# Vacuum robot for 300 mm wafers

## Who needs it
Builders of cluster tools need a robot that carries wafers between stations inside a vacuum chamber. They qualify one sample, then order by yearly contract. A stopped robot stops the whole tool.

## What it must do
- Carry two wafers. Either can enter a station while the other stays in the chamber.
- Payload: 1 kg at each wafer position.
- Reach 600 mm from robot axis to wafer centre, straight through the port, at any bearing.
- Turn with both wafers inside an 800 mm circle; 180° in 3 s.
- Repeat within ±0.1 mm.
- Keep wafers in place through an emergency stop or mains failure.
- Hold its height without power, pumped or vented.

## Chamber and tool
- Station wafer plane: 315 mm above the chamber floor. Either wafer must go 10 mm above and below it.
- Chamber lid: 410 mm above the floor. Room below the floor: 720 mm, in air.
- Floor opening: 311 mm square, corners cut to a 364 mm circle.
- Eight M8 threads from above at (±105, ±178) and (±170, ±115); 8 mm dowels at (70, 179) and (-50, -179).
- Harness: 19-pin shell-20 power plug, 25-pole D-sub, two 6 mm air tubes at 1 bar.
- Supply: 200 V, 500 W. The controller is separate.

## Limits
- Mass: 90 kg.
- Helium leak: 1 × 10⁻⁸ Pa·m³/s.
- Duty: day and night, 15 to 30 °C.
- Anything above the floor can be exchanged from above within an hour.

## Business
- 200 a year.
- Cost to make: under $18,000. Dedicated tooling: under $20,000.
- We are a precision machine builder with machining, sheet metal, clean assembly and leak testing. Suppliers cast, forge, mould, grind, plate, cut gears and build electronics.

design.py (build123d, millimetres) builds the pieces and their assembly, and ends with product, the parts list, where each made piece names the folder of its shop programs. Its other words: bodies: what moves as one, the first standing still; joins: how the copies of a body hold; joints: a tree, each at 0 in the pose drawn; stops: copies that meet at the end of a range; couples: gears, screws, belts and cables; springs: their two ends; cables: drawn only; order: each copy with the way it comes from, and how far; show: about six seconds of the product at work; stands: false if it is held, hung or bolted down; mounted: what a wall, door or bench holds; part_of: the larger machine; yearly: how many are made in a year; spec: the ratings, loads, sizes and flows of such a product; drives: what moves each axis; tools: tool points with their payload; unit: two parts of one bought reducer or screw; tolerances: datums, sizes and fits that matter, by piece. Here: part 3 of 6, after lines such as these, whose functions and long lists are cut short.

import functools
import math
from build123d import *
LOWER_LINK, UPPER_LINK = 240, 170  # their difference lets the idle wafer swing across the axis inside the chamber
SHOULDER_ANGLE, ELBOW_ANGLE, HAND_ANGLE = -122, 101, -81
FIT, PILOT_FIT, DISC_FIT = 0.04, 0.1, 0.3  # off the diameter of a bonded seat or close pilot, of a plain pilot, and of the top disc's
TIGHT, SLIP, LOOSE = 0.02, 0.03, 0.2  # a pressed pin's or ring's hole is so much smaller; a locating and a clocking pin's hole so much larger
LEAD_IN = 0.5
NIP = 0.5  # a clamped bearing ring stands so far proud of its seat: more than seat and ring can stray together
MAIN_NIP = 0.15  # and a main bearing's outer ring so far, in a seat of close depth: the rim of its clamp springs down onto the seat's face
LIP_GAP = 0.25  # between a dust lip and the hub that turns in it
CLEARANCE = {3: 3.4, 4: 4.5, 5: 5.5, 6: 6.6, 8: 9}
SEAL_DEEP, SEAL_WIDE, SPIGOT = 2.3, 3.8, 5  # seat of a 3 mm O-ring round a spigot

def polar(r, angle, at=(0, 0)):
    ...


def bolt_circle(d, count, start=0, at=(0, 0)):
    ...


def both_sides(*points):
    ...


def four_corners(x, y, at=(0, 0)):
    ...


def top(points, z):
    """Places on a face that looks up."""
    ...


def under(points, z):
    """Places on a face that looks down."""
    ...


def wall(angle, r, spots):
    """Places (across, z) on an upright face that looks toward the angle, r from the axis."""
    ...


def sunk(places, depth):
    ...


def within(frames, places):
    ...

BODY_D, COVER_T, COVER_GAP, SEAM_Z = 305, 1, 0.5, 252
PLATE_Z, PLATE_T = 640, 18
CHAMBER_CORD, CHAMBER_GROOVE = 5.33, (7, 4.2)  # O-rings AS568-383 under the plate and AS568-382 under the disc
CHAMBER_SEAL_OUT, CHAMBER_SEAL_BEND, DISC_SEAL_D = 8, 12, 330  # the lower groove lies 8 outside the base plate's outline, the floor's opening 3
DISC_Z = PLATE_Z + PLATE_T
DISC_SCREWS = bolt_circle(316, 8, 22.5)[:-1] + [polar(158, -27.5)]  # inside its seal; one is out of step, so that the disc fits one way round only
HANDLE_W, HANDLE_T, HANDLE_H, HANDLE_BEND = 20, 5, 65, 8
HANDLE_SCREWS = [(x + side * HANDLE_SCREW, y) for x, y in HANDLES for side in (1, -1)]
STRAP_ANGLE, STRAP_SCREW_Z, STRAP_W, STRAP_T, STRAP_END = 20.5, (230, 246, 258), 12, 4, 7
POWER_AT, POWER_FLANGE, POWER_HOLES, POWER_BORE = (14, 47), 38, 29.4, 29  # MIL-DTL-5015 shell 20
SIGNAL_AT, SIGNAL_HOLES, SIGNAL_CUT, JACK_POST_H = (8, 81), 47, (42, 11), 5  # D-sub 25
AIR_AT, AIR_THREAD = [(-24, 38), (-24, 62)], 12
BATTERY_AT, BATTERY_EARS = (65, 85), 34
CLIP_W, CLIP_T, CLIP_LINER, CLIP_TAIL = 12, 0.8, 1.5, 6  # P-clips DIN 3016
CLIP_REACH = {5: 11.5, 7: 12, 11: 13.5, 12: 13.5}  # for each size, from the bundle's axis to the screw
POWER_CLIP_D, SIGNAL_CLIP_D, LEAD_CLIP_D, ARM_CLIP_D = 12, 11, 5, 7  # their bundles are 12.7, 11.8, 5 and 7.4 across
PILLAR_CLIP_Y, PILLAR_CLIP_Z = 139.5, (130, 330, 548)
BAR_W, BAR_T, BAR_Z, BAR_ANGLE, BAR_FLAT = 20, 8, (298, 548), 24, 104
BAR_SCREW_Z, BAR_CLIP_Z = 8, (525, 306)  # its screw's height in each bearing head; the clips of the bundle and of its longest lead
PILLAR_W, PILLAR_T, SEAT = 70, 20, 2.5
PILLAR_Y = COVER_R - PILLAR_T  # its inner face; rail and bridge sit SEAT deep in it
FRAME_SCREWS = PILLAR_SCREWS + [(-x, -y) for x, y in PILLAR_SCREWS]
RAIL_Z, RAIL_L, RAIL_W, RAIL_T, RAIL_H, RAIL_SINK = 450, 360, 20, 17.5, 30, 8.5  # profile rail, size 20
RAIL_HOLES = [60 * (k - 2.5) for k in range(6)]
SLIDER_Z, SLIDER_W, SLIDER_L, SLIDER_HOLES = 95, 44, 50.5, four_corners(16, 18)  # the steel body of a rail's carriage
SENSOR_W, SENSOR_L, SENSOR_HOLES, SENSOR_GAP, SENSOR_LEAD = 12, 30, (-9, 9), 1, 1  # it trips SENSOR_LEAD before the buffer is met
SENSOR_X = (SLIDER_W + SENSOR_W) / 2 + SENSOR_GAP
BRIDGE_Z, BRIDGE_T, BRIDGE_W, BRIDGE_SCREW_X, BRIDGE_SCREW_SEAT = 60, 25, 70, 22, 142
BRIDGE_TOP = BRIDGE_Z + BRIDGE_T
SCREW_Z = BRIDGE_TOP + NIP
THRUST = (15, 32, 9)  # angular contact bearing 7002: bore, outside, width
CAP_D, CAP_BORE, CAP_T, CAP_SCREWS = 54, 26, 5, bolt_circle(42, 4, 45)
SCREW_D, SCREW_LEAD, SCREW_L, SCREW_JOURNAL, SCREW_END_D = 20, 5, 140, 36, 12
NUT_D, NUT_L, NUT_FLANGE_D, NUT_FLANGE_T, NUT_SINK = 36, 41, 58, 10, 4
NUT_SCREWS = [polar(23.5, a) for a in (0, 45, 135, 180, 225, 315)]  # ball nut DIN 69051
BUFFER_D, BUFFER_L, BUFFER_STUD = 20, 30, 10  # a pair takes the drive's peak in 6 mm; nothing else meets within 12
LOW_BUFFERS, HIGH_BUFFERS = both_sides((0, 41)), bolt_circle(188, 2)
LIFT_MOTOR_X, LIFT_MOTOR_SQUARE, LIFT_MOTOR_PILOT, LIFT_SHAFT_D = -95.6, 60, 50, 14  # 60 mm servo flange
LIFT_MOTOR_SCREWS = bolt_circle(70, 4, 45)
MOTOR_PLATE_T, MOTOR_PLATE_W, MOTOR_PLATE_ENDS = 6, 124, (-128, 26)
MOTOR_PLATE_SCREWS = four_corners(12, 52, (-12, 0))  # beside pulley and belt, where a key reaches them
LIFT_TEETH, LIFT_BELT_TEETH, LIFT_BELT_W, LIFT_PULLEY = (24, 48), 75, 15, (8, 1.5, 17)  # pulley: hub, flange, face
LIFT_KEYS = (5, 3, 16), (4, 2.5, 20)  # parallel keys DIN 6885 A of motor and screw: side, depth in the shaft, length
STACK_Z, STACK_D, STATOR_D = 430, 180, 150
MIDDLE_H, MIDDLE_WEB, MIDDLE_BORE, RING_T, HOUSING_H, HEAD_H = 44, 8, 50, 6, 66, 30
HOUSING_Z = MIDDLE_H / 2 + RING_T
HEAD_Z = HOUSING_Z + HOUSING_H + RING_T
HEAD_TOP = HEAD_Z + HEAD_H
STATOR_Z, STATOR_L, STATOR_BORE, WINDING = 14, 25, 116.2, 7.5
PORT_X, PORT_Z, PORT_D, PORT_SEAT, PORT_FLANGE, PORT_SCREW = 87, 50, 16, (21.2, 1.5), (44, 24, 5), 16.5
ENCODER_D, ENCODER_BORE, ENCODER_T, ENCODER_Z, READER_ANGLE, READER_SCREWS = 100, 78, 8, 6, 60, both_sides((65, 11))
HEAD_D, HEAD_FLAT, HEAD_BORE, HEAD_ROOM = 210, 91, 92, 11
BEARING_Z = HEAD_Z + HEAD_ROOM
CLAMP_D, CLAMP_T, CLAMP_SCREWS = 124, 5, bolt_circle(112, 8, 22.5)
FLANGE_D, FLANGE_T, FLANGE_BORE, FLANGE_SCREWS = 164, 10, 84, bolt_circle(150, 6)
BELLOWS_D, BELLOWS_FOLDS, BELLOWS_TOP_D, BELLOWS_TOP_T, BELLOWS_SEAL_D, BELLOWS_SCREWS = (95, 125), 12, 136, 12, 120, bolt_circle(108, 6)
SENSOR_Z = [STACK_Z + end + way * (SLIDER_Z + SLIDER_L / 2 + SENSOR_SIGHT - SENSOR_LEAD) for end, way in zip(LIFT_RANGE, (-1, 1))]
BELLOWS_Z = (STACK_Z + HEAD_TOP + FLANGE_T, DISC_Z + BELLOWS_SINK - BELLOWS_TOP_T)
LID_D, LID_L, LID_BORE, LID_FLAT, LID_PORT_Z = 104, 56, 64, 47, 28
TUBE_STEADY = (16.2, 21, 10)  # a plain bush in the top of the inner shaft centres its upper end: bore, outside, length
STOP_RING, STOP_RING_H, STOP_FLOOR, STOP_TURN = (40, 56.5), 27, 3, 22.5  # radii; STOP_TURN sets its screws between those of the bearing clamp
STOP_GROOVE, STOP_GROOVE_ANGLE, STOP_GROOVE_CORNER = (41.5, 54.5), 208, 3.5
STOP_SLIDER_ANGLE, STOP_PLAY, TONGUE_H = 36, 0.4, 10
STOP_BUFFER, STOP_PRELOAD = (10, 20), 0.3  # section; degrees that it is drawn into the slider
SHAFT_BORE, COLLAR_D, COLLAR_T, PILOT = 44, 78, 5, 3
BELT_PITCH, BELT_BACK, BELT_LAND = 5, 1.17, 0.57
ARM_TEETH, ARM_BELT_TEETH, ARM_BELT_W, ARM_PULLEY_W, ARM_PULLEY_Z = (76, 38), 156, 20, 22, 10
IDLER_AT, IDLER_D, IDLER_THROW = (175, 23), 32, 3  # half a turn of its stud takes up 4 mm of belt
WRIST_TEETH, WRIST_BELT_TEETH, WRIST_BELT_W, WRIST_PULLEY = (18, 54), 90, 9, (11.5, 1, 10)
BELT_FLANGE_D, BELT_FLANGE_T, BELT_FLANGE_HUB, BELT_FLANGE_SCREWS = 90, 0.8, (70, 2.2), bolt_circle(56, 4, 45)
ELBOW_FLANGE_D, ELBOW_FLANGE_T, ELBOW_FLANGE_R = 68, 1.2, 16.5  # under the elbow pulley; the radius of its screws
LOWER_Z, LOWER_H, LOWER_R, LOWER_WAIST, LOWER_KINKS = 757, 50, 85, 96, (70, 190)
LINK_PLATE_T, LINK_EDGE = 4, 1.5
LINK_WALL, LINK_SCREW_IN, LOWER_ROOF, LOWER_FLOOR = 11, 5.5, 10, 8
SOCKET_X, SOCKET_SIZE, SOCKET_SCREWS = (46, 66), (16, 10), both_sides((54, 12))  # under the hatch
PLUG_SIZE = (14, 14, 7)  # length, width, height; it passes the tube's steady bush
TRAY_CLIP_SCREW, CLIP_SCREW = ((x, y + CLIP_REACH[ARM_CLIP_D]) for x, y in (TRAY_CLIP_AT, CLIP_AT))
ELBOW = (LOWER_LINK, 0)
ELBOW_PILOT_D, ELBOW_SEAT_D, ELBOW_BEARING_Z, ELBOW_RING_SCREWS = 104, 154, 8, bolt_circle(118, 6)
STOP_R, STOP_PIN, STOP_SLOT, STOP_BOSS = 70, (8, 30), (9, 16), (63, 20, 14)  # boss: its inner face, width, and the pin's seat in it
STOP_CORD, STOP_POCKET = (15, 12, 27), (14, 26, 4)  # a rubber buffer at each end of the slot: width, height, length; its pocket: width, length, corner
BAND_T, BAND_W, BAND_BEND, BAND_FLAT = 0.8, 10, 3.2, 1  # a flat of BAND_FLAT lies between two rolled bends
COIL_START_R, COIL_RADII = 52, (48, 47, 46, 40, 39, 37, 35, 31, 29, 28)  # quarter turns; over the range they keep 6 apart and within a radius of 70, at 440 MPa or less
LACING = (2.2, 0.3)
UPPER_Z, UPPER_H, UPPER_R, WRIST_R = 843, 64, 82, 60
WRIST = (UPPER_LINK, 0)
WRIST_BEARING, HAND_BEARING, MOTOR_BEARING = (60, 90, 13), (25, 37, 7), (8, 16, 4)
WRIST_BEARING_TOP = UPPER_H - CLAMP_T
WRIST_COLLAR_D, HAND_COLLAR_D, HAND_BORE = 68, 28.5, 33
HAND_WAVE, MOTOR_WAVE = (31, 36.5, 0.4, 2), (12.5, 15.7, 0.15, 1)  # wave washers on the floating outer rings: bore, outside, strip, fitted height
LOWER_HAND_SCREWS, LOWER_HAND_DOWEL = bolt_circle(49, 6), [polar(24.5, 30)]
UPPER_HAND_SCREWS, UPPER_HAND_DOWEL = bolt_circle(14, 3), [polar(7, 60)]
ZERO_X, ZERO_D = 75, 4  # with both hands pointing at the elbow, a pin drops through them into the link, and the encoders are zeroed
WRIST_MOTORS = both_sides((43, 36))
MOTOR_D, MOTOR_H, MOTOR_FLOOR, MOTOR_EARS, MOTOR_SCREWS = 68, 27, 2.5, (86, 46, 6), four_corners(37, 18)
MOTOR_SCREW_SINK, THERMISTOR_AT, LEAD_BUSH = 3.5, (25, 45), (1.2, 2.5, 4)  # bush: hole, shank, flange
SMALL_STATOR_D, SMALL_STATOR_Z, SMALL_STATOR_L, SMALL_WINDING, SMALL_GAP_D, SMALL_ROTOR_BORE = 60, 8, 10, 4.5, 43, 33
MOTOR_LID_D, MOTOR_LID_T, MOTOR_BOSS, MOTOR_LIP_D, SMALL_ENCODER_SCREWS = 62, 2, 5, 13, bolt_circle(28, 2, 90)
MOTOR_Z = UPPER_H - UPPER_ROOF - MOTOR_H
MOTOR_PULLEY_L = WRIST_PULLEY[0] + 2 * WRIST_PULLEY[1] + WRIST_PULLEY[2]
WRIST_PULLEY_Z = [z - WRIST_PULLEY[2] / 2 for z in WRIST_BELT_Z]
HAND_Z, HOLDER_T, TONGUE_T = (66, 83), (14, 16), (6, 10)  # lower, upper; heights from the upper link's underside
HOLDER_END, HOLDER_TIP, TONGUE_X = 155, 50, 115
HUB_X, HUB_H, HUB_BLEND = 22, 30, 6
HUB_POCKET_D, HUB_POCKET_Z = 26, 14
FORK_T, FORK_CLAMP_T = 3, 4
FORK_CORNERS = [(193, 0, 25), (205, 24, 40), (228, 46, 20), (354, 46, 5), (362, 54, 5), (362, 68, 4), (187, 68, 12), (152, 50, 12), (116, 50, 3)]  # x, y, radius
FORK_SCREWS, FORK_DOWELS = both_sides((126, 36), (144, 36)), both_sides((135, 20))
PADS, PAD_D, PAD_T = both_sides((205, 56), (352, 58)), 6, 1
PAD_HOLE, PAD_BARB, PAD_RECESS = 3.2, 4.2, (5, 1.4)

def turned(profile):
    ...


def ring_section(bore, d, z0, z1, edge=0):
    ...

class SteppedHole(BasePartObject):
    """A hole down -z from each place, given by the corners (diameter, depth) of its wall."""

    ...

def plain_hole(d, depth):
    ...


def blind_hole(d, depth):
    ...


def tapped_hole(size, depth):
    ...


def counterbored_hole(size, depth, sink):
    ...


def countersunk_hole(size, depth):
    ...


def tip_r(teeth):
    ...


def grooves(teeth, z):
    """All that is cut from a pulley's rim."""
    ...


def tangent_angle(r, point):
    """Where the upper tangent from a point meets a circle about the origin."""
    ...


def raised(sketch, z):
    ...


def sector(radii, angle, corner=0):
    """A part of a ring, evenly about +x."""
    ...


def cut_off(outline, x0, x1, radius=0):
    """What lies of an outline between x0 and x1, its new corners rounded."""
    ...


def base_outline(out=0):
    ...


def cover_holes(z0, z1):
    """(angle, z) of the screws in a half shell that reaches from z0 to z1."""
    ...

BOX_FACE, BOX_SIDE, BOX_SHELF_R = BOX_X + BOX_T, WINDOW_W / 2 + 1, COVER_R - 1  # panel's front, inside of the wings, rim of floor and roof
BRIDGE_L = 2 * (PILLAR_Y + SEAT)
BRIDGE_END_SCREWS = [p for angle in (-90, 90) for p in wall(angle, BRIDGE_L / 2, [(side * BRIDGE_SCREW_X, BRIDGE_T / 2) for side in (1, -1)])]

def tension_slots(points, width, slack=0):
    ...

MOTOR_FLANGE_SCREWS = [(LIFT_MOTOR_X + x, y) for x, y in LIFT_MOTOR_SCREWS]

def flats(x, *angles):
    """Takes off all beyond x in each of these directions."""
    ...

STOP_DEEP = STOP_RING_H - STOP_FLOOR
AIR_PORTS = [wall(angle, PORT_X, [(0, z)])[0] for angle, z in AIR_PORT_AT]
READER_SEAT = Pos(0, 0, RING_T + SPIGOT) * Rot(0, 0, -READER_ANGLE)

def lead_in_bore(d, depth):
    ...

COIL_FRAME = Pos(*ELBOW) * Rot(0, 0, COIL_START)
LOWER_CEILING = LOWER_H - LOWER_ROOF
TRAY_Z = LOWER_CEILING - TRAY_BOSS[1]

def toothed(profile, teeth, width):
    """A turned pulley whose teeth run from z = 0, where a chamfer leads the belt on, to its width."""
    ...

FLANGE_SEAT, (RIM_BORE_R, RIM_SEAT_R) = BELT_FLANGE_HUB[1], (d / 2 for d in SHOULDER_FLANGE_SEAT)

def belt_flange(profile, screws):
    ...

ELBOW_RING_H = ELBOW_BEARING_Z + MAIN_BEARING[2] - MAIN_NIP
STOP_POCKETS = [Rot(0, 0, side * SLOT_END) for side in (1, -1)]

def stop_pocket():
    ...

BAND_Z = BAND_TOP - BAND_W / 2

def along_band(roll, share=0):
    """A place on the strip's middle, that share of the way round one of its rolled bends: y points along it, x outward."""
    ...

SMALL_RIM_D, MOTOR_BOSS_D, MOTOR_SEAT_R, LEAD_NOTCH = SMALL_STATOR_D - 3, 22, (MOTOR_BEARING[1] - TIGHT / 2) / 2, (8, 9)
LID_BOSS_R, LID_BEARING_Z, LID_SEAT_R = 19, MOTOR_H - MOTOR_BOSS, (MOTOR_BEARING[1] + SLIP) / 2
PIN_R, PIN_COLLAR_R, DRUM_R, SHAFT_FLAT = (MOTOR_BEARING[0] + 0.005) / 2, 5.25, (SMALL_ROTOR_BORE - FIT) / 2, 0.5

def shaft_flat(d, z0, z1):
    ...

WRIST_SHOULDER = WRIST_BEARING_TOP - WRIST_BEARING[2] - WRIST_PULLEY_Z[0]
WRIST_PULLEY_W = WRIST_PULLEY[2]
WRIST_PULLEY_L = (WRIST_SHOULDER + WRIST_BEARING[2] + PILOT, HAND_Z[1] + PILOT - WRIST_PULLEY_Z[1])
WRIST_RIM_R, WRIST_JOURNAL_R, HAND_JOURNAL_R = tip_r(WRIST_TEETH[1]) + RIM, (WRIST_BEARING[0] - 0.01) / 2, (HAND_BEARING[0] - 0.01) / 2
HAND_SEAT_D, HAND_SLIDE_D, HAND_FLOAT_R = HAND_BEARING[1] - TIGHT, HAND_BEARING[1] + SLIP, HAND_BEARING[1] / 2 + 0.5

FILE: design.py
PULLEY_RIM = [(BELT_FLANGE_HUB[0] / 2, FLANGE_SEAT), (BELT_FLANGE_HUB[0] / 2, 0, 0.3), (WRIST_RIM_R, 0), (WRIST_RIM_R, WRIST_PULLEY_W)]
LOWER_WRIST_PULLEY = [(HAND_SEAT_D / 2, FLANGE_SEAT, LEAD_IN), *PULLEY_RIM, (WRIST_COLLAR_D / 2, WRIST_PULLEY_W), (WRIST_COLLAR_D / 2, WRIST_SHOULDER), (WRIST_JOURNAL_R, WRIST_SHOULDER),
                      (WRIST_JOURNAL_R, WRIST_PULLEY_L[0], LEAD_IN), (HAND_FLOAT_R, WRIST_PULLEY_L[0]), (HAND_FLOAT_R, WRIST_PULLEY_L[0] - 1), (HAND_BORE / 2, WRIST_PULLEY_L[0] - 1),
                      (HAND_BORE / 2, FLANGE_SEAT + HAND_BEARING[2]), (HAND_SEAT_D / 2, FLANGE_SEAT + HAND_BEARING[2])]
HAND_SHOULDER = WRIST_PULLEY_Z[0] + FLANGE_SEAT - WRIST_PULLEY_Z[1]
UPPER_WRIST_PULLEY = [(0, FLANGE_SEAT), *PULLEY_RIM, (HAND_COLLAR_D / 2, WRIST_PULLEY_W), (HAND_COLLAR_D / 2, HAND_SHOULDER), (HAND_JOURNAL_R, HAND_SHOULDER),
                      (HAND_JOURNAL_R, WRIST_PULLEY_L[1], LEAD_IN), (0, WRIST_PULLEY_L[1])]
FLANGE_HUB_R = (BELT_FLANGE_HUB[0] - PILOT_FIT) / 2
BELT_FLANGE = [(HAND_BORE / 2, -BELT_FLANGE_T), (BELT_FLANGE_D / 2, -BELT_FLANGE_T), (BELT_FLANGE_D / 2, 0, 0.3), (FLANGE_HUB_R, 0), (FLANGE_HUB_R, FLANGE_SEAT, 0.3), (HAND_BORE / 2, FLANGE_SEAT)]


def wrist_pulley(hand, profile, screws, dowel, depth):
    with BuildPart() as pulley:
        add(toothed(profile, WRIST_TEETH[1], WRIST_PULLEY_W))
        with Locations(*top(screws, WRIST_PULLEY_L[hand])):
            tapped_hole(4, depth)
        with Locations(*top(dowel, WRIST_PULLEY_L[hand])):
            blind_hole(3 - TIGHT, 7)
        with Locations(*under(BELT_FLANGE_SCREWS, FLANGE_SEAT)):
            plain_hole(3, WRIST_PULLEY_W - FLANGE_SEAT) if hand else tapped_hole(3, 6.5)
    return pulley.part


def make_lower_wrist_pulley():
    return wrist_pulley(0, LOWER_WRIST_PULLEY, LOWER_HAND_SCREWS, LOWER_HAND_DOWEL, 13)


def make_upper_wrist_pulley():
    return wrist_pulley(1, UPPER_WRIST_PULLEY, UPPER_HAND_SCREWS, UPPER_HAND_DOWEL, 10.5)


def make_belt_flange():
    """It carries the belt of an upright pulley; the upper of the two also carries the lower hand bearing."""
    return belt_flange(BELT_FLANGE, BELT_FLANGE_SCREWS)


def holder_outline():
    start = polar(WRIST_R, tangent_angle(WRIST_R, (HOLDER_END, HOLDER_TIP)))
    with BuildSketch() as sketch:
        with BuildLine():
            FilletPolyline(start, (HOLDER_END, HOLDER_TIP), (HOLDER_END, -HOLDER_TIP), (start[0], -start[1]), radius=5)
            ThreePointArc(start, (-WRIST_R, 0), (start[0], -start[1]))
        make_face()
    return sketch.sketch


def holder_part(end, radius=0):
    return cut_off(holder_outline(), -2 * WRIST_R, end, radius)


HAND_BEARING_Z = WRIST_BEARING_TOP + PILOT + NIP  # the upper of the two, in the lower holder
HOLDER_BOSS = (HAND_Z[0] - WRIST_BEARING_TOP, HAND_Z[1] - HAND_BEARING_Z - HAND_BEARING[2])  # down to the bearing that each clamps
HOLDER_SEAT = (HAND_BEARING_Z - HAND_Z[0], PILOT + NIP)
HOLDER_BOSS_D, HOLDER_PILOT_D = (WRIST_COLLAR_D, HAND_COLLAR_D), (WRIST_BEARING[0] + FIT, HAND_BEARING[0] + FIT)


HAND_LIP_D, HAND_ROOM = HAND_COLLAR_D + 2 * LIP_GAP, HAND_BEARING[2] + HAND_WAVE[3]
HAND_SPACER_Z = WRIST_PULLEY_Z[0] + FLANGE_SEAT + HAND_BEARING[2]
HAND_SPACER = ring_section(HAND_BEARING[0] + PILOT_FIT, HAND_COLLAR_D, 0, HAND_BEARING_Z - HAND_SPACER_Z, 0.3)


def make_hand_spacer():
    """The upper hand's screws clamp both inner rings through it, and not through the balls"""
    with BuildPart() as spacer:
        revolve(turned(HAND_SPACER), Axis.Z)
    return spacer.part


def holder_blank(hand):
    with BuildPart() as holder:
        extrude(holder_outline(), TONGUE_T[hand], dir=(0, 0, 1))
        extrude(holder_part(TONGUE_X), HOLDER_T[hand], dir=(0, 0, 1))
        Cylinder(HOLDER_BOSS_D[hand] / 2, HOLDER_BOSS[hand], align=(Align.CENTER, Align.CENTER, Align.MAX))
        with Locations(*under([(0, 0)], -HOLDER_BOSS[hand])):
            lead_in_bore(HOLDER_PILOT_D[hand], HOLDER_BOSS[hand] + HOLDER_SEAT[hand])
        for d, points in ((4, FORK_SCREWS), (3 - TIGHT, FORK_DOWELS)):
            with Locations(*top(points, TONGUE_T[hand])):
                plain_hole(d, TONGUE_T[hand])
        with Locations((ZERO_X, 0, HOLDER_T[hand])):
            plain_hole(ZERO_D + SLIP, HOLDER_T[hand])
    return holder.part


def make_lower_holder():
    """The upper hand bearing slides in it, under a wave washer and a dust lip."""
    through = HOLDER_T[0] - HOLDER_SEAT[0]
    with BuildPart() as holder:
        add(holder_blank(0))
        with Locations(*under([(0, 0)], HOLDER_SEAT[0])):
            SteppedHole((HAND_SLIDE_D + 2 * LEAD_IN, 0), (HAND_SLIDE_D, LEAD_IN), (HAND_SLIDE_D, HAND_ROOM), (HAND_LIP_D, HAND_ROOM), (HAND_LIP_D, through))
        with Locations(*top(LOWER_HAND_SCREWS, HOLDER_T[0])):
            counterbored_hole(4, through, 4.5)
        with Locations(*top(LOWER_HAND_DOWEL, HOLDER_T[0])):
            plain_hole(3 + LOOSE, through)
    return holder.part


def make_upper_holder():
    with BuildPart() as holder:
        add(holder_blank(1))
        extrude(raised(holder_part(HUB_X, HUB_BLEND), HOLDER_T[1]), HUB_H - HOLDER_T[1], dir=(0, 0, 1))
        chamfer(holder.edges().group_by(Axis.Z)[-1], LINK_EDGE)
        for d, points, depth in ((HUB_POCKET_D, [(0, 0)], HUB_H - HUB_POCKET_Z), (CLEARANCE[4], UPPER_HAND_SCREWS, HUB_H), (3 + LOOSE, UPPER_HAND_DOWEL, HUB_H)):
            with Locations(*top(points, HUB_H)):
                plain_hole(d, depth)
    return holder.part


def fork_outline():
    corners = FORK_CORNERS + [(x, -y, r) for x, y, r in reversed(FORK_CORNERS[1:])]
    with BuildSketch() as sketch:
        Polygon(*((x, y) for x, y, r in corners), align=None)
        for x, y, r in corners:
            fillet(sketch.vertices().sort_by_distance((x, y, 0))[0], r)
    return sketch.sketch


def make_fork():
    with BuildPart() as fork:
        extrude(fork_outline(), FORK_T, dir=(0, 0, 1))
        for d, points in ((CLEARANCE[4], FORK_SCREWS), (3 + SLIP, FORK_DOWELS)):
            with Locations(*top(points, FORK_T)):
                plain_hole(d, FORK_T)
        with Locations(*under(PADS, 0)):
            SteppedHole((PAD_RECESS[0], 0), PAD_RECESS, (PAD_HOLE, PAD_RECESS[1]), (PAD_HOLE, FORK_T))
    return fork.part


def make_fork_clamp():
    with BuildPart() as clamp:
        with BuildSketch():
            with Locations(((TONGUE_X + HOLDER_END) / 2, 0)):
                RectangleRounded(HOLDER_END - TONGUE_X - 2, 2 * HOLDER_TIP, 4)
        extrude(amount=FORK_CLAMP_T)
        with Locations(*top(FORK_SCREWS, FORK_CLAMP_T)):
            countersunk_hole(4, FORK_CLAMP_T)
    return clamp.part


PAD_TIP, PAD_NECK = 0.2 - FORK_T, PAD_RECESS[1] - FORK_T
WAFER_PAD = [(0, PAD_TIP), (PAD_HOLE / 2 - 0.2, PAD_TIP), (PAD_BARB / 2, PAD_NECK - 0.3), (PAD_BARB / 2, PAD_NECK), (PAD_HOLE / 2, PAD_NECK), (PAD_HOLE / 2, 0),
             (PAD_D / 2, 0), (PAD_D / 2, PAD_T, 0.3), (0, PAD_T)]


def make_wafer_pad():
    """Its friction alone holds the wafer; its barb lies sunk in the fork's underside."""
    with BuildPart() as pad:
        revolve(turned(WAFER_PAD), Axis.Z)
    return pad.part


# ======== Bought parts

LOW = (Align.CENTER, Align.CENTER, Align.MIN)


def revolved(*profiles):
    with BuildPart() as part:
        for profile in profiles:
            revolve(turned(profile), Axis.Z)
    return part.part


def socket(size, z, depth):
    with BuildSketch(Plane.XY.offset(z - depth)) as sketch:
        RegularPolygon(size / 2, 6, major_radius=False)
    return sketch.sketch


@functools.cache
def make_screw(standard, size, length):
    """ISO4762 cap, ISO7380 button, ISO10642 countersunk or ISO4026 set screw."""
    r = size / 2
    if standard == "ISO4762":
        head_r, key = {3: (2.75, 2.5), 4: (3.5, 3), 5: (4.25, 4), 6: (5, 5)}[size]
        head = [(r, 0), (head_r, 0), (head_r, size, 0.1 * size), (0, size)]
    elif standard == "ISO7380":
        head_r, key = 0.95 * size, {3: 2, 4: 2.5}[size]
        head = [(r, 0), (head_r, 0), (head_r, 0.08 * size), (0.8 * head_r, 0.32 * size), (0.45 * head_r, 0.55 * size), (0, 0.55 * size)]
    elif standard == "ISO10642":
        key, head = {3: 2, 4: 2.5, 5: 3}[size], [(r, -0.62 * size), (1.12 * size, 0), (0, 0)]
    else:
        key, head = r, [(r, 0), (0, 0)]
    with BuildPart() as screw:
        revolve(turned([(0, -length), (r, -length, 0.1 * size), *head]), Axis.Z)
        extrude(socket(key, head[-1][1], 0.44 * size), 0.44 * size, mode=Mode.SUBTRACT)
    return screw.part


@functools.cache
def make_dowel(d, length):
    return revolved(ring_section(0, d, 0, length, 0.1 * d))


@functools.cache
def make_o_ring(bore, cord):
    with BuildPart() as ring:
        Torus((bore + cord) / 2, cord / 2)
    return ring.part


@functools.cache
def make_bearing_ring(sizes, outer):
    bore, d, width = sizes
    split, ridge, edge = (0.6 * bore + 0.4 * d) / 2 + 0.1 * outer, 0.15 * (d - bore), min(0.05 * width + 0.15, 0.6)
    seat = (d if outer else bore) / 2
    return revolved([(seat, width, edge), (seat, 0, edge), (split, 0), (split, 0.3 * width), (split + ridge, width / 2), (split, 0.7 * width), (split, width)])


def make_stator(d, bore, length, slots):
    with BuildPart() as stator:
        revolve(turned(ring_section(bore, d - FIT, 0, length)), Axis.Z)
        with PolarLocations(bore / 2, slots):
            Box(2.4, 1.2, length, align=LOW, mode=Mode.SUBTRACT)
    return stator.part


def make_windings(d, bore, length, tall, rim, slots):
    outer, inner = d / 2 - rim, bore / 2 + 1.3
    with BuildPart() as windings:
        revolve(turned([(inner, -tall, 0.3 * tall), (outer, -tall, 0.3 * tall), (outer, 0), (inner, 0)]), Axis.Z)
        with Locations((0, 0, -tall)):
            with PolarLocations((outer + inner) / 2, slots):
                Box(outer - inner + 2, 1, 1.5 * tall, mode=Mode.SUBTRACT)
        mirror(about=Plane.XY.offset(length / 2))
    return windings.part


def make_rotor(d, bore, length, poles):
    with BuildPart() as rotor:
        revolve(turned(ring_section(bore, d, -2, length + 2)), Axis.Z)
        with Locations((0, 0, -2)):
            with PolarLocations(d / 2, poles):
                Box((d - bore) / 2, 0.5, length + 4, align=LOW, mode=Mode.SUBTRACT)
    return rotor.part


READER_T, READER_SINK, READER_GAP = 12, 6, 0.5

def make_encoder_reader():
    """In its slots it is set against a feeler on the ring, while the drive's inner end is still open."""
    with BuildPart() as reader:
        with Locations((ENCODER_D / 2 + READER_GAP + 10, 0, 0)):
            Box(20, 30, READER_T, align=LOW)
        fillet(reader.edges().filter_by(Axis.Z), 1.5)
        for width, depth in ((6, READER_SINK), (CLEARANCE[3], READER_T)):
            extrude(raised(tension_slots(READER_SCREWS, width), READER_T), depth, dir=(0, 0, -1), mode=Mode.SUBTRACT)
    return reader.part


SMALL_ENCODER_T, ENCODER_PLUG_L = 4, 5


def make_wrist_encoder():
    with BuildPart() as encoder:
        revolve(turned([(0, 2), (5, 2), (5, 0), (LID_BOSS_R, 0), (LID_BOSS_R, SMALL_ENCODER_T), (0, SMALL_ENCODER_T)]), Axis.Z)
        with Locations((0, -LID_BOSS_R, 0.5)):  # keyed plug
            Box(8, 2 * ENCODER_PLUG_L, SMALL_ENCODER_T - 0.5, align=LOW)
        with Locations(*top(SMALL_ENCODER_SCREWS, SMALL_ENCODER_T)):
            countersunk_hole(3, SMALL_ENCODER_T)
    return encoder.part


MOTOR_PLUG = (15, LEAD_NOTCH[0] - 0.2, 6.8)


def make_motor_plug():
    """Socket and keyed plug, in the notch of the motor's housing."""
    with BuildPart() as plug:
        with Locations((-MOTOR_EARS[0] / 2, 0, MOTOR_H - LEAD_NOTCH[1])):
            Box(*MOTOR_PLUG, align=(Align.MIN, Align.CENTER, Align.MIN))
        chamfer(plug.edges().group_by(Axis.X)[0], LEAD_IN)
    return plug.part


@functools.cache
def make_wave_washer(bore, d, strip, height):
    """Three waves, drawn 0.1 into each of the faces that they press."""
    swing = (height - strip) / 2 + 0.1
    rims = [Edge.make_spline([(*polar(r / 2, angle), (height - strip) / 2 + swing * math.cos(math.radians(3 * angle))) for angle in range(0, 360, 10)], periodic=True) for r in (bore, d)]
    with BuildPart() as washer:
        add(Solid.extrude(Face.make_surface_from_curves(*rims), (0, 0, strip)))
    return washer.part


TERMINAL_L, INNER_PLUG, PORT_SCREWS, PORT_SPIGOT = 20, (13, 9), both_sides((0, PORT_SCREW)), 4
INNER_PLUG_END = PORT_SPIGOT + INNER_PLUG[1]


def make_terminal():
    """Sealed pins in a flange, with a keyed plug on each side; the inner one is plugged on outside and passes the port."""
    with BuildPart() as terminal:
        with BuildSketch():
            RectangleRounded(PORT_FLANGE[1], PORT_FLANGE[0], 4)
        extrude(amount=PORT_FLANGE[2])
        with BuildSketch():
            RectangleRounded(18, 20, 4)
        extrude(amount=TERMINAL_L)
        revolve(turned([(0, -INNER_PLUG_END), (INNER_PLUG[0] / 2, -INNER_PLUG_END, LEAD_IN), (INNER_PLUG[0] / 2, -PORT_SPIGOT), ((PORT_D - PILOT_FIT) / 2, -PORT_SPIGOT, LEAD_IN),
                        ((PORT_D - PILOT_FIT) / 2, 0), (0, 0)]), Axis.Z)
        with Locations(*top(PORT_SCREWS, PORT_FLANGE[2])):
            plain_hole(CLEARANCE[4], PORT_FLANGE[2])
    return terminal.part


def make_bellows_foot():
    with BuildPart() as flange:
        revolve(turned([(FLANGE_BORE / 2, -SPIGOT), ((HEAD_BORE - PILOT_FIT) / 2, -SPIGOT, LEAD_IN), ((HEAD_BORE - PILOT_FIT) / 2, 0), (FLANGE_D / 2, 0), (FLANGE_D / 2, FLANGE_T, LEAD_IN), (FLANGE_BORE / 2, FLANGE_T)]), Axis.Z)
        with Locations(*top(FLANGE_SCREWS, FLANGE_T)):
            plain_hole(CLEARANCE[5], FLANGE_T)
    return flange.part


def make_bellows():
    length, skin = BELLOWS_Z[1] - BELLOWS_Z[0], 0.3
    folds = [(BELLOWS_D[k % 2] / 2, (length - skin) * k / (2 * BELLOWS_FOLDS)) for k in range(2 * BELLOWS_FOLDS + 1)]
    return revolved([(r + 1, z + skin * k / (2 * BELLOWS_FOLDS)) for k, (r, z) in enumerate(folds)] + [(r, z + skin * k / (2 * BELLOWS_FOLDS)) for k, (r, z) in enumerate(folds)][::-1])


BELLOWS_THREAD = 8.5


def make_bellows_top():
    with BuildPart() as flange:
        revolve(turned(ring_section(FLANGE_BORE, BELLOWS_TOP_D, 0, BELLOWS_TOP_T, LEAD_IN)), Axis.Z)
        revolve(turned(ring_section(BELLOWS_SEAL_D, BELLOWS_SEAL_D + 2 * SEAL_WIDE, BELLOWS_TOP_T - SEAL_DEEP, BELLOWS_TOP_T)), Axis.Z, mode=Mode.SUBTRACT)
        with Locations(*top(BELLOWS_SCREWS, BELLOWS_TOP_T)):
            plain_hole(5, BELLOWS_THREAD)
    return flange.part


def rail_section(play):
    w, waist, h = RAIL_W / 2 + play, 7.3 + play, RAIL_T
    half = [(w, -play), (w, 0.45 * h), (waist, 0.58 * h), (waist, 0.68 * h), (w, 0.8 * h), (w, 0.95 * h + play), (w - 0.05 * h, h + play)]
    with BuildSketch(Plane.XZ) as sketch:
        Polygon(*half, *((-x, z) for x, z in reversed(half)), align=None)
    return sketch.sketch


def make_rail():
    with BuildPart() as rail:
        extrude(rail_section(0), RAIL_L / 2, both=True)
        with Locations(*top([(0, y) for y in RAIL_HOLES], RAIL_T)):
            SteppedHole((9.5, 0), (9.5, RAIL_SINK), (6, RAIL_SINK), (6, RAIL_T))
    return rail.part


def make_rail_carriage():
    with BuildPart() as carriage:
        with Locations((0, 0, 4.6)):
            Box(SLIDER_W, SLIDER_L, RAIL_H - 4.6, align=LOW)
            Box(42.6, 77.5, RAIL_H - 5.9, align=LOW)
        extrude(rail_section(0.15), RAIL_L, both=True, mode=Mode.SUBTRACT)
        with Locations(*top(SLIDER_HOLES, RAIL_H)):
            plain_hole(5, 6)
    return carriage.part


LIFT_PULLEY_Z = SCREW_Z - SCREW_JOURNAL  # the ends of the two hubs
LIFT_PULLEY_L = LIFT_PULLEY[0] + 2 * LIFT_PULLEY[1] + LIFT_PULLEY[2]
SCREW_END, SERVO_FLANGE_T, SERVO_L, SERVO_SHAFT_L = -SCREW_JOURNAL - LIFT_PULLEY_L, 6, 125, 30
KEY_SEATS = [wall(180, d / 2 - depth, [(0, end + 2 + length / 2)])[0] for d, end, (_, depth, length) in zip((LIFT_SHAFT_D, SCREW_END_D), (-SERVO_SHAFT_L, SCREW_END), LIFT_KEYS)]


def make_key(k):
    side, _, length = LIFT_KEYS[k]
    with BuildPart() as key:
        with BuildSketch():
            SlotOverall(length, side)
        extrude(amount=side)
    return key.part


def make_ball_screw():
    with BuildPart() as screw:
        revolve(turned([(0, SCREW_END), (SCREW_END_D / 2, SCREW_END, LEAD_IN), (SCREW_END_D / 2, -SCREW_JOURNAL), (THRUST[0] / 2, -SCREW_JOURNAL, LEAD_IN), (THRUST[0] / 2, 0),
                        (SCREW_D / 2, 0, 0.5), (SCREW_D / 2, SCREW_L, 1), (0, SCREW_L)]), Axis.Z)
        shaft_flat(SCREW_END_D, SCREW_END, -SCREW_JOURNAL - 0.5)
        add(KEY_SEATS[1] * make_key(1), mode=Mode.SUBTRACT)
    return screw.part


def make_ball_nut():
    with BuildPart() as nut:
        revolve(turned([(SCREW_D / 2 + 0.2, -NUT_FLANGE_T), (NUT_FLANGE_D / 2, -NUT_FLANGE_T), (NUT_FLANGE_D / 2, 0), ((NUT_D - 0.02) / 2, 0), ((NUT_D - 0.02) / 2, NUT_L, 0.8), (SCREW_D / 2 + 0.2, NUT_L)]), Axis.Z)
        flats(22, 90, -90)
        with Locations(*top(NUT_SCREWS, 0)):
            plain_hole(CLEARANCE[6], NUT_FLANGE_T)
    return nut.part


def make_nut(size, across, tall):
    with BuildPart() as nut:
        with BuildSketch():
            RegularPolygon(across / 2, 6, major_radius=False)
            Circle(size / 2, mode=Mode.SUBTRACT)
        extrude(amount=tall)
    return nut.part


def make_lift_motor():
    """Motor, brake and encoder in one case, its face on z = 0."""
    with BuildPart() as motor:
        with BuildSketch():
            RectangleRounded(LIFT_MOTOR_SQUARE, LIFT_MOTOR_SQUARE, 3)
        extrude(amount=SERVO_L - 20)
        with Locations(*top([polar(38, a) for a in (45, 135, 225, 315)], SERVO_L)):
            plain_hole(16, SERVO_L - SERVO_FLANGE_T)
        revolve(turned([(0, -PILOT), ((LIFT_MOTOR_PILOT - FIT) / 2, -PILOT, LEAD_IN), ((LIFT_MOTOR_PILOT - FIT) / 2, 0), (26, 0), (26, SERVO_L, 3), (0, SERVO_L)]), Axis.Z)
        with Locations((0, LIFT_MOTOR_SQUARE / 2, 60), (0, -LIFT_MOTOR_SQUARE / 2, 90)):  # power and encoder plugs
            Box(20, 24, 16)
        with Locations(*top(LIFT_MOTOR_SCREWS, SERVO_FLANGE_T)):
            plain_hole(CLEARANCE[5], SERVO_FLANGE_T)
        with Locations(*under([(0, 0)], -PILOT)):
            plain_hole(LIFT_SHAFT_D + 0.1, 43)
    return motor.part


def make_lift_motor_shaft():
    with BuildPart() as shaft:
        revolve(turned(ring_section(0, LIFT_SHAFT_D, -SERVO_SHAFT_L, 39.9, LEAD_IN)), Axis.Z)
        shaft_flat(LIFT_SHAFT_D, -SERVO_SHAFT_L, -5)
        add(KEY_SEATS[0] * make_key(0), mode=Mode.SUBTRACT)
    return shaft.part


def make_pulley(teeth, bore, hub_d, screw, sizes, key=None):
    """A flanged pulley, the end of its hub on z = 0, a set screw's thread along +x and a keyway opposite."""
    hub, flange, face = sizes
    rim, root = tip_r(teeth) + 2.5, hub + flange
    with BuildPart() as pulley:
        revolve(turned([(bore / 2, 0), (hub_d / 2, 0), (hub_d / 2, hub), (rim, hub), (rim, root + face + flange), (bore / 2, root + face + flange)]), Axis.Z)
        extrude(grooves(teeth, root), face, mode=Mode.SUBTRACT)
        with Locations(*wall(0, hub_d / 2, [(0, hub / 2)])):
            plain_hole(screw, hub_d / 2)
        if key:
            Box(bore / 2 + key[0] - key[1] + 0.3, key[0], root + face + flange, align=(Align.MAX, Align.CENTER, Align.MIN), mode=Mode.SUBTRACT)
    return pulley.part


def belt_runs(wheels):
    """Heading of the run that leaves each wheel (x, y, pitch radius), anticlockwise; a wheel on the belt's back has a negative radius."""
    return [math.degrees(math.atan2(b[1] - a[1], b[0] - a[0]) - math.asin((b[2] - a[2]) / math.dist(a[:2], b[:2]))) for a, b in zip(wheels, wheels[1:] + wheels[:1])]


def belt_line(wheels, out):
    """The closed line that lies so far outside the pitch line."""
    runs, edges = belt_runs(wheels), []
    for k, (x, y, r) in enumerate(wheels):
        way = math.copysign(1, r)
        wrap, (u, v, next_r) = way * (way * (runs[k] - runs[k - 1]) % 360), wheels[(k + 1) % len(wheels)]
        arc = [polar(r + out, runs[k - 1] - 90 + share * wrap, (x, y)) for share in (0, 0.5, 1)]
        edges += [Edge.make_three_point_arc(*arc), Edge.make_line(arc[2], polar(next_r + out, runs[k] - 90, (u, v)))]
    return Wire(edges)


def make_belt(wheels, teeth, width):
    line, inside = belt_line(wheels, 0), []
    for k in range(teeth):
        for along, depth in ((-1.5, 0), (-0.8, 1.9), (0.8, 1.9), (1.5, 0)):
            share = (k + 0.5 + along / BELT_PITCH) / teeth
            inside.append(line.position_at(share) + Vector(0, 0, 1).cross(line.tangent_at(share)) * (BELT_LAND + depth))
    with BuildPart() as belt:
        extrude(Face(belt_line(wheels, BELT_BACK), [Wire.make_polygon(inside)]), width / 2, both=True)
    return belt.part


IDLER_STUD_D, IDLER_Z, IDLER_SINK = 20, LOWER_FLOOR + 1, 5.5


def make_idler_stud():
    """A key in its hexagon turns it about its screw, which tensions the belt."""
    with BuildPart() as stud:
        roller = ARM_PULLEY_W + 2
        revolve(turned([(0, 0), (IDLER_STUD_D / 2 + 2, 0), (IDLER_STUD_D / 2 + 2, 1.9), (IDLER_STUD_D / 2, 1.9), (IDLER_STUD_D / 2, roller + 0.1), (IDLER_STUD_D / 2 + 2, roller + 0.1),
                        (IDLER_STUD_D / 2 + 2, LOWER_CEILING - IDLER_Z), (0, LOWER_CEILING - IDLER_Z)]), Axis.Z)
        with Locations(*under([(IDLER_THROW, 0)], 0)):
            SteppedHole((9, 0), (9, IDLER_SINK), (CLEARANCE[5], IDLER_SINK), (CLEARANCE[5], LOWER_CEILING))
        extrude(Pos(-2 * IDLER_THROW, 0) * socket(4, 5, 5), 5, mode=Mode.SUBTRACT)
    return stud.part


def make_idler_roller():
    r, rim, bore, end = IDLER_D / 2, IDLER_D / 2 + 3, IDLER_STUD_D / 2 + 0.03, ARM_PULLEY_W + 2
    return revolved([(bore + 2.5, 0), (rim, 0), (rim, 1), (r, 1), (r, end - 1), (rim, end - 1), (rim, end), (bore, end), (bore, 2), (bore + 2.5, 2)])


def make_buffer_stud():
    return revolved([(0, -BUFFER_STUD), (3, -BUFFER_STUD, LEAD_IN), (3, 0), (BUFFER_D / 2, 0), (BUFFER_D / 2, 2), (0, 2)])


def make_buffer():
    return revolved([(0, 2), (BUFFER_D / 2, 2), (BUFFER_D / 2, BUFFER_L, 1), (0, BUFFER_L)])


def make_limit_sensor():
    """It looks sideways from its middle at a rail's carriage; its slots set the point at which it trips."""
    with BuildPart() as sensor:
        with BuildSketch():
            Rectangle(SENSOR_W, SENSOR_L)
            with Locations(*((0, y) for y in SENSOR_HOLES)):
                SlotCenterToCenter(3, CLEARANCE[3], rotation=90, mode=Mode.SUBTRACT)
        extrude(amount=SENSOR_W)
    return sensor.part


STANDOFF_STUD = 6


def make_standoff(length):
    """M3, its stud down."""
    with BuildPart() as standoff:
        with BuildSketch():
            RegularPolygon(5.5 / 2, 6, major_radius=False, rotation=30)
        extrude(amount=length)
        revolve(turned([(0, -STANDOFF_STUD), (1.5, -STANDOFF_STUD, 0.3), (1.5, -0.75), (1.2, -0.75), (1.2, 0), (0, 0)]), Axis.Z)
        with Locations((0, 0, length)):
            plain_hole(3, length - 2)
    return standoff.part


CLIP_LEGS = 2 * CLIP_T


def clip_axis(d):
    return d / 2 + CLIP_LINER + CLIP_T


def make_clip_band(d):
    """Drawn shut, round an axis along y; its legs lie on z = 0 and point along x, and its screw stands on the origin."""
    reach, r = CLIP_REACH[d], clip_axis(d)
    with BuildPart() as band:
        with BuildSketch(Plane.XZ):
            with Locations((-reach, 0)):
                Rectangle(reach + CLIP_TAIL, CLIP_LEGS, align=Align.MIN)
            with Locations((-reach, r)):
                Circle(r)
                Circle(r - CLIP_T, mode=Mode.SUBTRACT)
        extrude(amount=CLIP_W / 2, both=True)
        with Locations((0, 0, CLIP_LEGS)):
            plain_hole(5.3, CLIP_LEGS)
    return band.part


def make_clip_liner(d):
    """Its hole is drawn free, smaller than the bundle that it squeezes."""
    with BuildPart() as liner:
        with BuildSketch(Plane.XZ):
            with Locations((-CLIP_REACH[d], clip_axis(d))):
                Circle(d / 2 + CLIP_LINER)
                Circle(d / 2, mode=Mode.SUBTRACT)
        extrude(amount=CLIP_W / 2, both=True)
    return liner.part


SOCKET_EARS_T, PLUG_NOSE, PLUG_AXIS = 3, (4, 12, 4), clip_axis(ARM_CLIP_D)


def plug_nose(play):
    """One corner is cut, as a key."""
    with BuildPart() as nose:
        with Locations((SOCKET_X[0], 0, PLUG_AXIS)):
            Box(PLUG_NOSE[0], PLUG_NOSE[1] + play, PLUG_NOSE[2] + play, align=(Align.MIN, Align.CENTER, Align.CENTER))
        chamfer(nose.edges().filter_by(Axis.X).group_by(Axis.Z)[-1].sort_by(Axis.Y)[0], 1.5)
    return nose.part


def make_arm_socket():
    with BuildPart() as body:
        with Locations((sum(SOCKET_X) / 2, 0, 0)):
            Box(SOCKET_X[1] - SOCKET_X[0], *SOCKET_SIZE, align=LOW)
        with Locations((SOCKET_SCREWS[0][0], 0, 0)):
            Box(8, 2 * SOCKET_SIZE[0], SOCKET_EARS_T, align=LOW)
        add(plug_nose(-TIGHT), mode=Mode.SUBTRACT)
        with Locations(*top(SOCKET_SCREWS, SOCKET_EARS_T)):
            plain_hole(CLEARANCE[3], SOCKET_EARS_T)
    return body.part


def make_arm_plug():
    with BuildPart() as plug:
        with Locations((SOCKET_X[0], 0, PLUG_AXIS)):
            Box(*PLUG_SIZE, align=(Align.MAX, Align.CENTER, Align.CENTER))
        add(plug_nose(0))
    return plug.part


GROMMET_L, GROMMET_HOLE, CABLE_D, CABLE_PITCH, BUSH_BORE = 12, 7, 3, 3.1, 11


def make_grommet(seat, lip, hole=GROMMET_HOLE, oversize=0.4):
    """Its lip lies on z = 0."""
    r = (seat + oversize) / 2
    return revolved([(hole / 2, -GROMMET_L, LEAD_IN), (r, -GROMMET_L, LEAD_IN), (r, 0), (lip / 2, 0), (lip / 2, 1.5, LEAD_IN), (hole / 2, 1.5, LEAD_IN)])


def make_tube_steady():
    bore, d, length = TUBE_STEADY
    return revolved(ring_section(bore, d + FIT, 0, length, LEAD_IN))


STOP_BUFFER_ANGLE = (STOP_GROOVE_ANGLE - STOP_SLIDER_ANGLE) / 2


def make_stop_buffer():
    """A length of rectangular cord, bent along the outer wall of its groove; it has room there to swell by half."""
    with BuildPart() as cord:
        extrude(sector((STOP_GROOVE[1] - STOP_BUFFER[0], STOP_GROOVE[1]), STOP_BUFFER_ANGLE + STOP_PRELOAD, STOP_GROOVE_CORNER), STOP_BUFFER[1], dir=(0, 0, 1))
    return cord.part


def make_coil_lacing():
    """Round the band, which lies on x = 0, and the four cables on its inner face; drawn without its knot"""
    (width, thick), deep, tall = LACING, BAND_T + CABLE_D, 3 * CABLE_PITCH + CABLE_D
    with BuildPart() as lacing:
        with BuildSketch(Plane.XZ):
            with Locations((-CABLE_D / 2, 0)):
                RectangleRounded(deep + 2 * thick, tall + 2 * thick, 1 + thick)
                RectangleRounded(deep, tall, 1, mode=Mode.SUBTRACT)
        extrude(amount=width / 2, both=True)
    return lacing.part


def make_lead_bush():
    hole, shank, flange = LEAD_BUSH[0] / 2, (LEAD_BUSH[1] + FIT) / 2, LEAD_BUSH[2] / 2
    return revolved([(hole, -MOTOR_LID_T), (shank, -MOTOR_LID_T), (shank, 0), (flange, 0), (flange, 0.5), (hole, 0.5)])


def make_elbow_buffer():
    """A length of rectangular cord as it sits, squeezed into its pocket; it swells upward, and the rim of the bearing's clamp keeps it in."""
    with BuildPart() as cord:
        with BuildSketch() as plan:
            add(stop_pocket())
            offset(amount=FIT)
        extrude(amount=round(math.prod(STOP_CORD) / plan.sketch.area, 1), dir=(0, 0, 1))
    return cord.part


def make_chamber_seal():
    """It is stretched round the inner wall of its groove."""
    line = base_outline(CHAMBER_SEAL_OUT + CHAMBER_CORD / 2 - 0.1).wire()
    with BuildPart() as ring:
        with BuildSketch(Plane(line @ 0, z_dir=line % 0)):
            Circle(CHAMBER_CORD / 2)
        sweep(path=line)
    return ring.part


CELL_D, CELL_L, CELL_Z = 14.5, 50.5, 9.25


def make_battery_holder():
    with BuildPart() as holder:
        Box(CELL_L + 6, CELL_D + 2, CELL_Z + 2.4, align=LOW)
        Box(2 * BATTERY_EARS + 8, 9, 2, align=LOW)
        with Locations((0, 0, CELL_Z)):
            Cylinder(CELL_D / 2, CELL_L, rotation=(0, 90, 0), mode=Mode.SUBTRACT)
        with Locations(*top([(BATTERY_EARS, 0), (-BATTERY_EARS, 0)], 2)):
            plain_hole(CLEARANCE[3], 2)
    return holder.part


def make_earth_terminal():
    with BuildPart() as terminal:
        revolve(turned(ring_section(4.3, 8, 0, 1)), Axis.Z)
        with Locations((0, -7, 0)):
            Box(4, 8, 1, align=LOW)
        with Locations((0, -13, 0)):
            Box(4, 8, 4, align=LOW)
    return terminal.part


def make_power_receptacle():
    with BuildPart() as receptacle:
        with BuildSketch():
            RectangleRounded(POWER_FLANGE, POWER_FLANGE, 4)
        extrude(amount=2)
        revolve(turned([(0, -14), (POWER_BORE / 2, -14, 1), (POWER_BORE / 2, 2), (15.8, 2), (15.8, 16, 0.8), (0, 16)]), Axis.Z)
        with Locations((0, 0, 16)):
            plain_hole(26, 12)
        with Locations(*top([(0, 0)] + bolt_circle(10, 6) + bolt_circle(20, 12), 4)):
            Cylinder(0.8, 9, align=LOW)
        with Locations((-12.5, 0, 4)):  # key
            Box(2, 3, 12, align=LOW)
        with Locations(*top(four_corners(POWER_HOLES / 2, POWER_HOLES / 2), 2)):
            plain_hole(CLEARANCE[3], 2)
    return receptacle.part


def make_signal_socket():
    with BuildPart() as plug:
        with BuildSketch():
            RectangleRounded(12.5, 53, 1)
        extrude(amount=1)
        with BuildSketch(Plane.XY.offset(-8)):
            Polygon((-4, -19.2), (4, -17.8), (4, 17.8), (-4, 19.2), align=None)
        extrude(amount=15)
        with Locations(*top([(-1.4, 2.77 * (k - 6)) for k in range(13)] + [(1.4, 2.77 * (k - 5.5)) for k in range(12)], 7)):
            plain_hole(1.1, 4)
        with Locations(*top(both_sides((0, SIGNAL_HOLES / 2)), 1)):
            plain_hole(CLEARANCE[3], 1)
    return plug.part


AIR_HEAD, AIR_TAIL, PUSH_IN_L, PUSH_IN_THREAD = 14, 16, 19, 4


def make_air_fitting():
    with BuildPart() as fitting:
        add(make_nut(6, 14, AIR_HEAD))
        revolve(turned(ring_section(6, AIR_THREAD, -AIR_TAIL, 0)), Axis.Z)
        add(make_air_fitting_collar(), mode=Mode.SUBTRACT)
    return fitting.part


def make_air_fitting_collar():
    """The release sleeve, captive in the fitting."""
    return revolved([(3, 3), (4.6, 3), (4.6, 5), (4, 5), (4, AIR_HEAD), (6.5, AIR_HEAD), (6.5, AIR_HEAD + 4, LEAD_IN), (3, AIR_HEAD + 4, LEAD_IN)])


def make_motor_fitting():
    """Body and release collar in one"""
    with BuildPart() as fitting:
        add(make_nut(2.5, 12, 4))
        revolve(turned([(1.25, -PUSH_IN_THREAD), (2.5, -PUSH_IN_THREAD, LEAD_IN), (2.5, 0), (5.9, 0), (5.9, PUSH_IN_L - 2.5, LEAD_IN), (5, PUSH_IN_L - 2.5), (5, PUSH_IN_L, 0.3),
                        (3.1, PUSH_IN_L), (3.1, 4), (1.25, 4)]), Axis.Z)
    return fitting.part


# ======== Where everything stands

FLIP = Rot(180, 0, 0)
STACK = Pos(0, 0, STACK_Z)
HALVES = [STACK, STACK * FLIP]  # shoulder drive, elbow drive
HOUSINGS = within(HALVES, [Pos(0, 0, HOUSING_Z)])
END_RINGS = within(HOUSINGS, [FLIP, Pos(0, 0, HOUSING_H)])
HEADS = within(HALVES, [Pos(0, 0, HEAD_Z)])
ROTORS = [Rot(0, 0, SHOULDER_ANGLE) * STACK * Pos(0, 0, BEARING_Z), HALVES[1] * Pos(0, 0, BEARING_Z)]
BOTTOM = Pos(0, 0, STACK_Z - HEAD_TOP)
LINK_1 = Pos(0, 0, LOWER_Z) * Rot(0, 0, SHOULDER_ANGLE)
ELBOW_AT = polar(LOWER_LINK, SHOULDER_ANGLE)
WRIST_AT = polar(UPPER_LINK, ELBOW_ANGLE, ELBOW_AT)
LINK_2 = Pos(*ELBOW_AT, UPPER_Z) * Rot(0, 0, ELBOW_ANGLE)
HAND = Pos(*WRIST_AT, UPPER_Z) * Rot(0, 0, HAND_ANGLE)
HOLDERS = [HAND * Pos(0, 0, z) for z in HAND_Z]
FORKS = [holder * Pos(0, 0, z) for holder, z in zip(HOLDERS, TONGUE_T)]
ELBOW_SEAT = LINK_1 * Pos(*ELBOW, LOWER_H)
ELBOW_AXLE = LINK_2 * Pos(0, 0, LOWER_Z + ARM_PULLEY_Z - UPPER_Z)
SHOULDER_AXLE = Pos(0, 0, LOWER_Z + ARM_PULLEY_Z)
IDLER = LINK_1 * Pos(*IDLER_AT, IDLER_Z)
TRAY_TOP = LINK_1 * Pos(0, 0, TRAY_Z)
ARM_CLIPS = [LINK_1 * Pos(*CLIP_SCREW, LOWER_CEILING) * Rot(0, 0, 90) * FLIP, TRAY_TOP * Pos(*TRAY_CLIP_SCREW) * Rot(0, 0, 90)]
SHOULDER_FLANGES = [SHOULDER_AXLE * Pos(0, 0, ARM_PULLEY_W) * FLIP, SHOULDER_AXLE]
ELBOW_FLANGE = ELBOW_AXLE * Pos(0, 0, -ELBOW_FLANGE_T)
COIL = LINK_1 * COIL_FRAME
LACINGS = [COIL * along_band(k, share) * Pos(0, 0, BAND_Z) for k in range(len(COIL_RADII)) for share in (0.1, 0.6)]
ELBOW_BUFFERS = [ELBOW_SEAT * Pos(0, 0, ELBOW_RING_H - STOP_SLOT[1]) * pocket for pocket in STOP_POCKETS]
WRIST_SEAT = LINK_2 * Pos(*WRIST, WRIST_BEARING_TOP)
MOTORS = within(LINK_2, top(WRIST_MOTORS, MOTOR_Z))  # lower wrist, upper wrist
MOTOR_PULLEYS = [MOTORS[0] * Pos(0, 0, -LEAD_IN - MOTOR_PULLEY_L), MOTORS[1] * Pos(0, 0, -LEAD_IN) * FLIP]
CLAMPS = [head * Pos(0, 0, HEAD_ROOM) * FLIP for head in HEADS] + [ELBOW_SEAT * Pos(0, 0, ELBOW_RING_H + MAIN_NIP)]
SHOULDER_STOP = CLAMPS[0] * Pos(0, 0, CLAMP_T) * Rot(0, 0, STOP_TURN)
STOP_BUFFERS = [SHOULDER_STOP * Pos(0, 0, STOP_DEEP - STOP_BUFFER[1]) * Rot(0, 0, side * (STOP_SLIDER_ANGLE + STOP_BUFFER_ANGLE - STOP_PRELOAD) / 2) for side in (1, -1)]
READERS = within(END_RINGS[::2], [READER_SEAT])
TUBE_BASE = BOTTOM * Pos(0, 0, -SPIGOT)
PILLARS = [Rot(0, 0, 0), Rot(0, 0, 180)]
RAIL_SEAT = Pos(0, -PILLAR_Y - SEAT, 0) * Rot(-90, 0, 0)  # its z points at the axis, its y down
RAILS = within(PILLARS, [Pos(0, 0, RAIL_Z) * RAIL_SEAT])
SIDE_PLATES = within(PILLARS, [STACK * RAIL_SEAT * Pos(0, 0, RAIL_H)])
SENSORS = [Pos(SENSOR_X, SEAT, z) * RAIL_SEAT for z in SENSOR_Z]
LIFT_MOTOR = Pos(LIFT_MOTOR_X, 0, BRIDGE_Z)
LIFT_PULLEYS = under([(LIFT_MOTOR_X, 0), (0, 0)], LIFT_PULLEY_Z)
BUFFERS = top(LOW_BUFFERS, BRIDGE_TOP) + under(HIGH_BUFFERS, PLATE_Z)
TERMINALS = within(HOUSINGS, wall(0, PORT_X, [(0, PORT_Z)])) + within(STACK, wall(0, PORT_X, [(0, 0)])) + within(BOTTOM, wall(0, LID_FLAT, [(0, -LID_PORT_Z)]))
MOTOR_FITTINGS = within(HOUSINGS, AIR_PORTS)
STRAP_ANGLES = (STRAP_ANGLE, -STRAP_ANGLE, 180 + STRAP_ANGLE, 180 - STRAP_ANGLE)
AIR_FITTINGS = wall(0, BOX_FACE, AIR_AT)
MAIN_BEARINGS = within(HALVES, [Pos(0, 0, BEARING_Z)]) + [ELBOW_SEAT * Pos(0, 0, ELBOW_BEARING_Z)]
THRUST_BEARINGS = [Pos(0, 0, SCREW_Z - k * THRUST[2]) for k in (2, 1)]
HAND_BEARINGS = [HAND * Pos(0, 0, z) for z in (WRIST_PULLEY_Z[0] + FLANGE_SEAT, HAND_BEARING_Z)]
BELT_FLANGES = [HAND * Pos(0, 0, z) for z in WRIST_PULLEY_Z]
WRIST_ENCODERS = [motor * Pos(0, 0, MOTOR_H) * Rot(0, 0, turn) for motor, turn in zip(MOTORS, (0, 180))]
MOTOR_BEARINGS = within(MOTORS, [Pos(0, 0, MOTOR_BOSS - MOTOR_BEARING[2]), Pos(0, 0, LID_BEARING_Z)])
STATORS, SMALL_STATORS = within(HOUSINGS, [Pos(0, 0, STATOR_Z)]), within(MOTORS, [Pos(0, 0, SMALL_STATOR_Z)])
CABLE_BARS = [Rot(0, 0, side * BAR_ANGLE) * Pos(BAR_FLAT + BAR_T / 2, 0) for side in (1, -1)]
# The power cables take the +y side, the signal cables the other.
PILLAR_CLIPS = {side: [p * Rot(0, 0, 90 * side) for p in wall(0, PILLAR_W / 2, [(side * PILLAR_CLIP_Y, z) for z in PILLAR_CLIP_Z])] for side in (1, -1)}
BAR_CLIPS = {side: [p * Rot(0, 0, -90 * side) for p in wall(side * BAR_ANGLE, BAR_FLAT + BAR_T, [(0, z) for z in BAR_CLIP_Z])] for side in (1, -1)}
POWER_CLIPS, SIGNAL_CLIPS = (PILLAR_CLIPS[side] + BAR_CLIPS[side][:1] for side in (1, -1))
LEAD_CLIPS = [BAR_CLIPS[side][1] for side in (1, -1)]
LIFT_HUBS, MOTOR_PULLEY_HUB = (32, 36), 20


def cover_screws(z0, z1):
    return [wall(turn + angle, BODY_D / 2, [(0, z)])[0] for turn in (0, 180) for angle, z in cover_holes(z0, z1)]


def set_screws(pulleys, shafts, hub, length):
    return [pulley * wall(0, d / 2 - SHAFT_FLAT + length, [(0, hub / 2)])[0] for pulley, d in zip(pulleys, shafts)]


CAP, BUTTON, FLAT, GRUB = "ISO4762", "ISO7380", "ISO10642", "ISO4026"
SCREWS = {  # standard, size, length, places; those in vacuum are silver plated and vented, but drawn solid
    "Base screw": (CAP, 6, 20, under(FRAME_SCREWS, 6.5)),
    "Plate screw": (CAP, 6, 20, top(FRAME_SCREWS, DISC_Z - 8.5)),
    "Disc screw": (CAP, 6, 20, under(DISC_SCREWS, PLATE_Z + 6.5)),
    "Handle screw": (CAP, 6, 20, top(HANDLE_SCREWS, DISC_Z + HANDLE_T)),
    "Bridge screw": (CAP, 6, 20, within(Pos(0, 0, BRIDGE_Z), sunk(BRIDGE_END_SCREWS, BRIDGE_L / 2 - BRIDGE_SCREW_SEAT))),
    "Rail screw": (CAP, 5, 16, within(RAILS, top([(0, y) for y in RAIL_HOLES], RAIL_T - RAIL_SINK))),
    "Sensor screw": (CAP, 3, 16, within(SENSORS, top([(0, y) for y in SENSOR_HOLES], SENSOR_W))),

    "Cap screw": (FLAT, 4, 12, top(CAP_SCREWS, SCREW_Z + CAP_T)),
    "Motor plate screw": (CAP, 5, 16, under(MOTOR_PLATE_SCREWS, BRIDGE_Z - MOTOR_PLATE_T)),
    "Lift motor screw": (CAP, 5, 12, top(MOTOR_FLANGE_SCREWS, BRIDGE_Z + SERVO_FLANGE_T)),
    "Lift set screw, thread lock": (GRUB, 5, 8, set_screws(LIFT_PULLEYS, (LIFT_SHAFT_D, SCREW_END_D), LIFT_PULLEY[0], 8)),
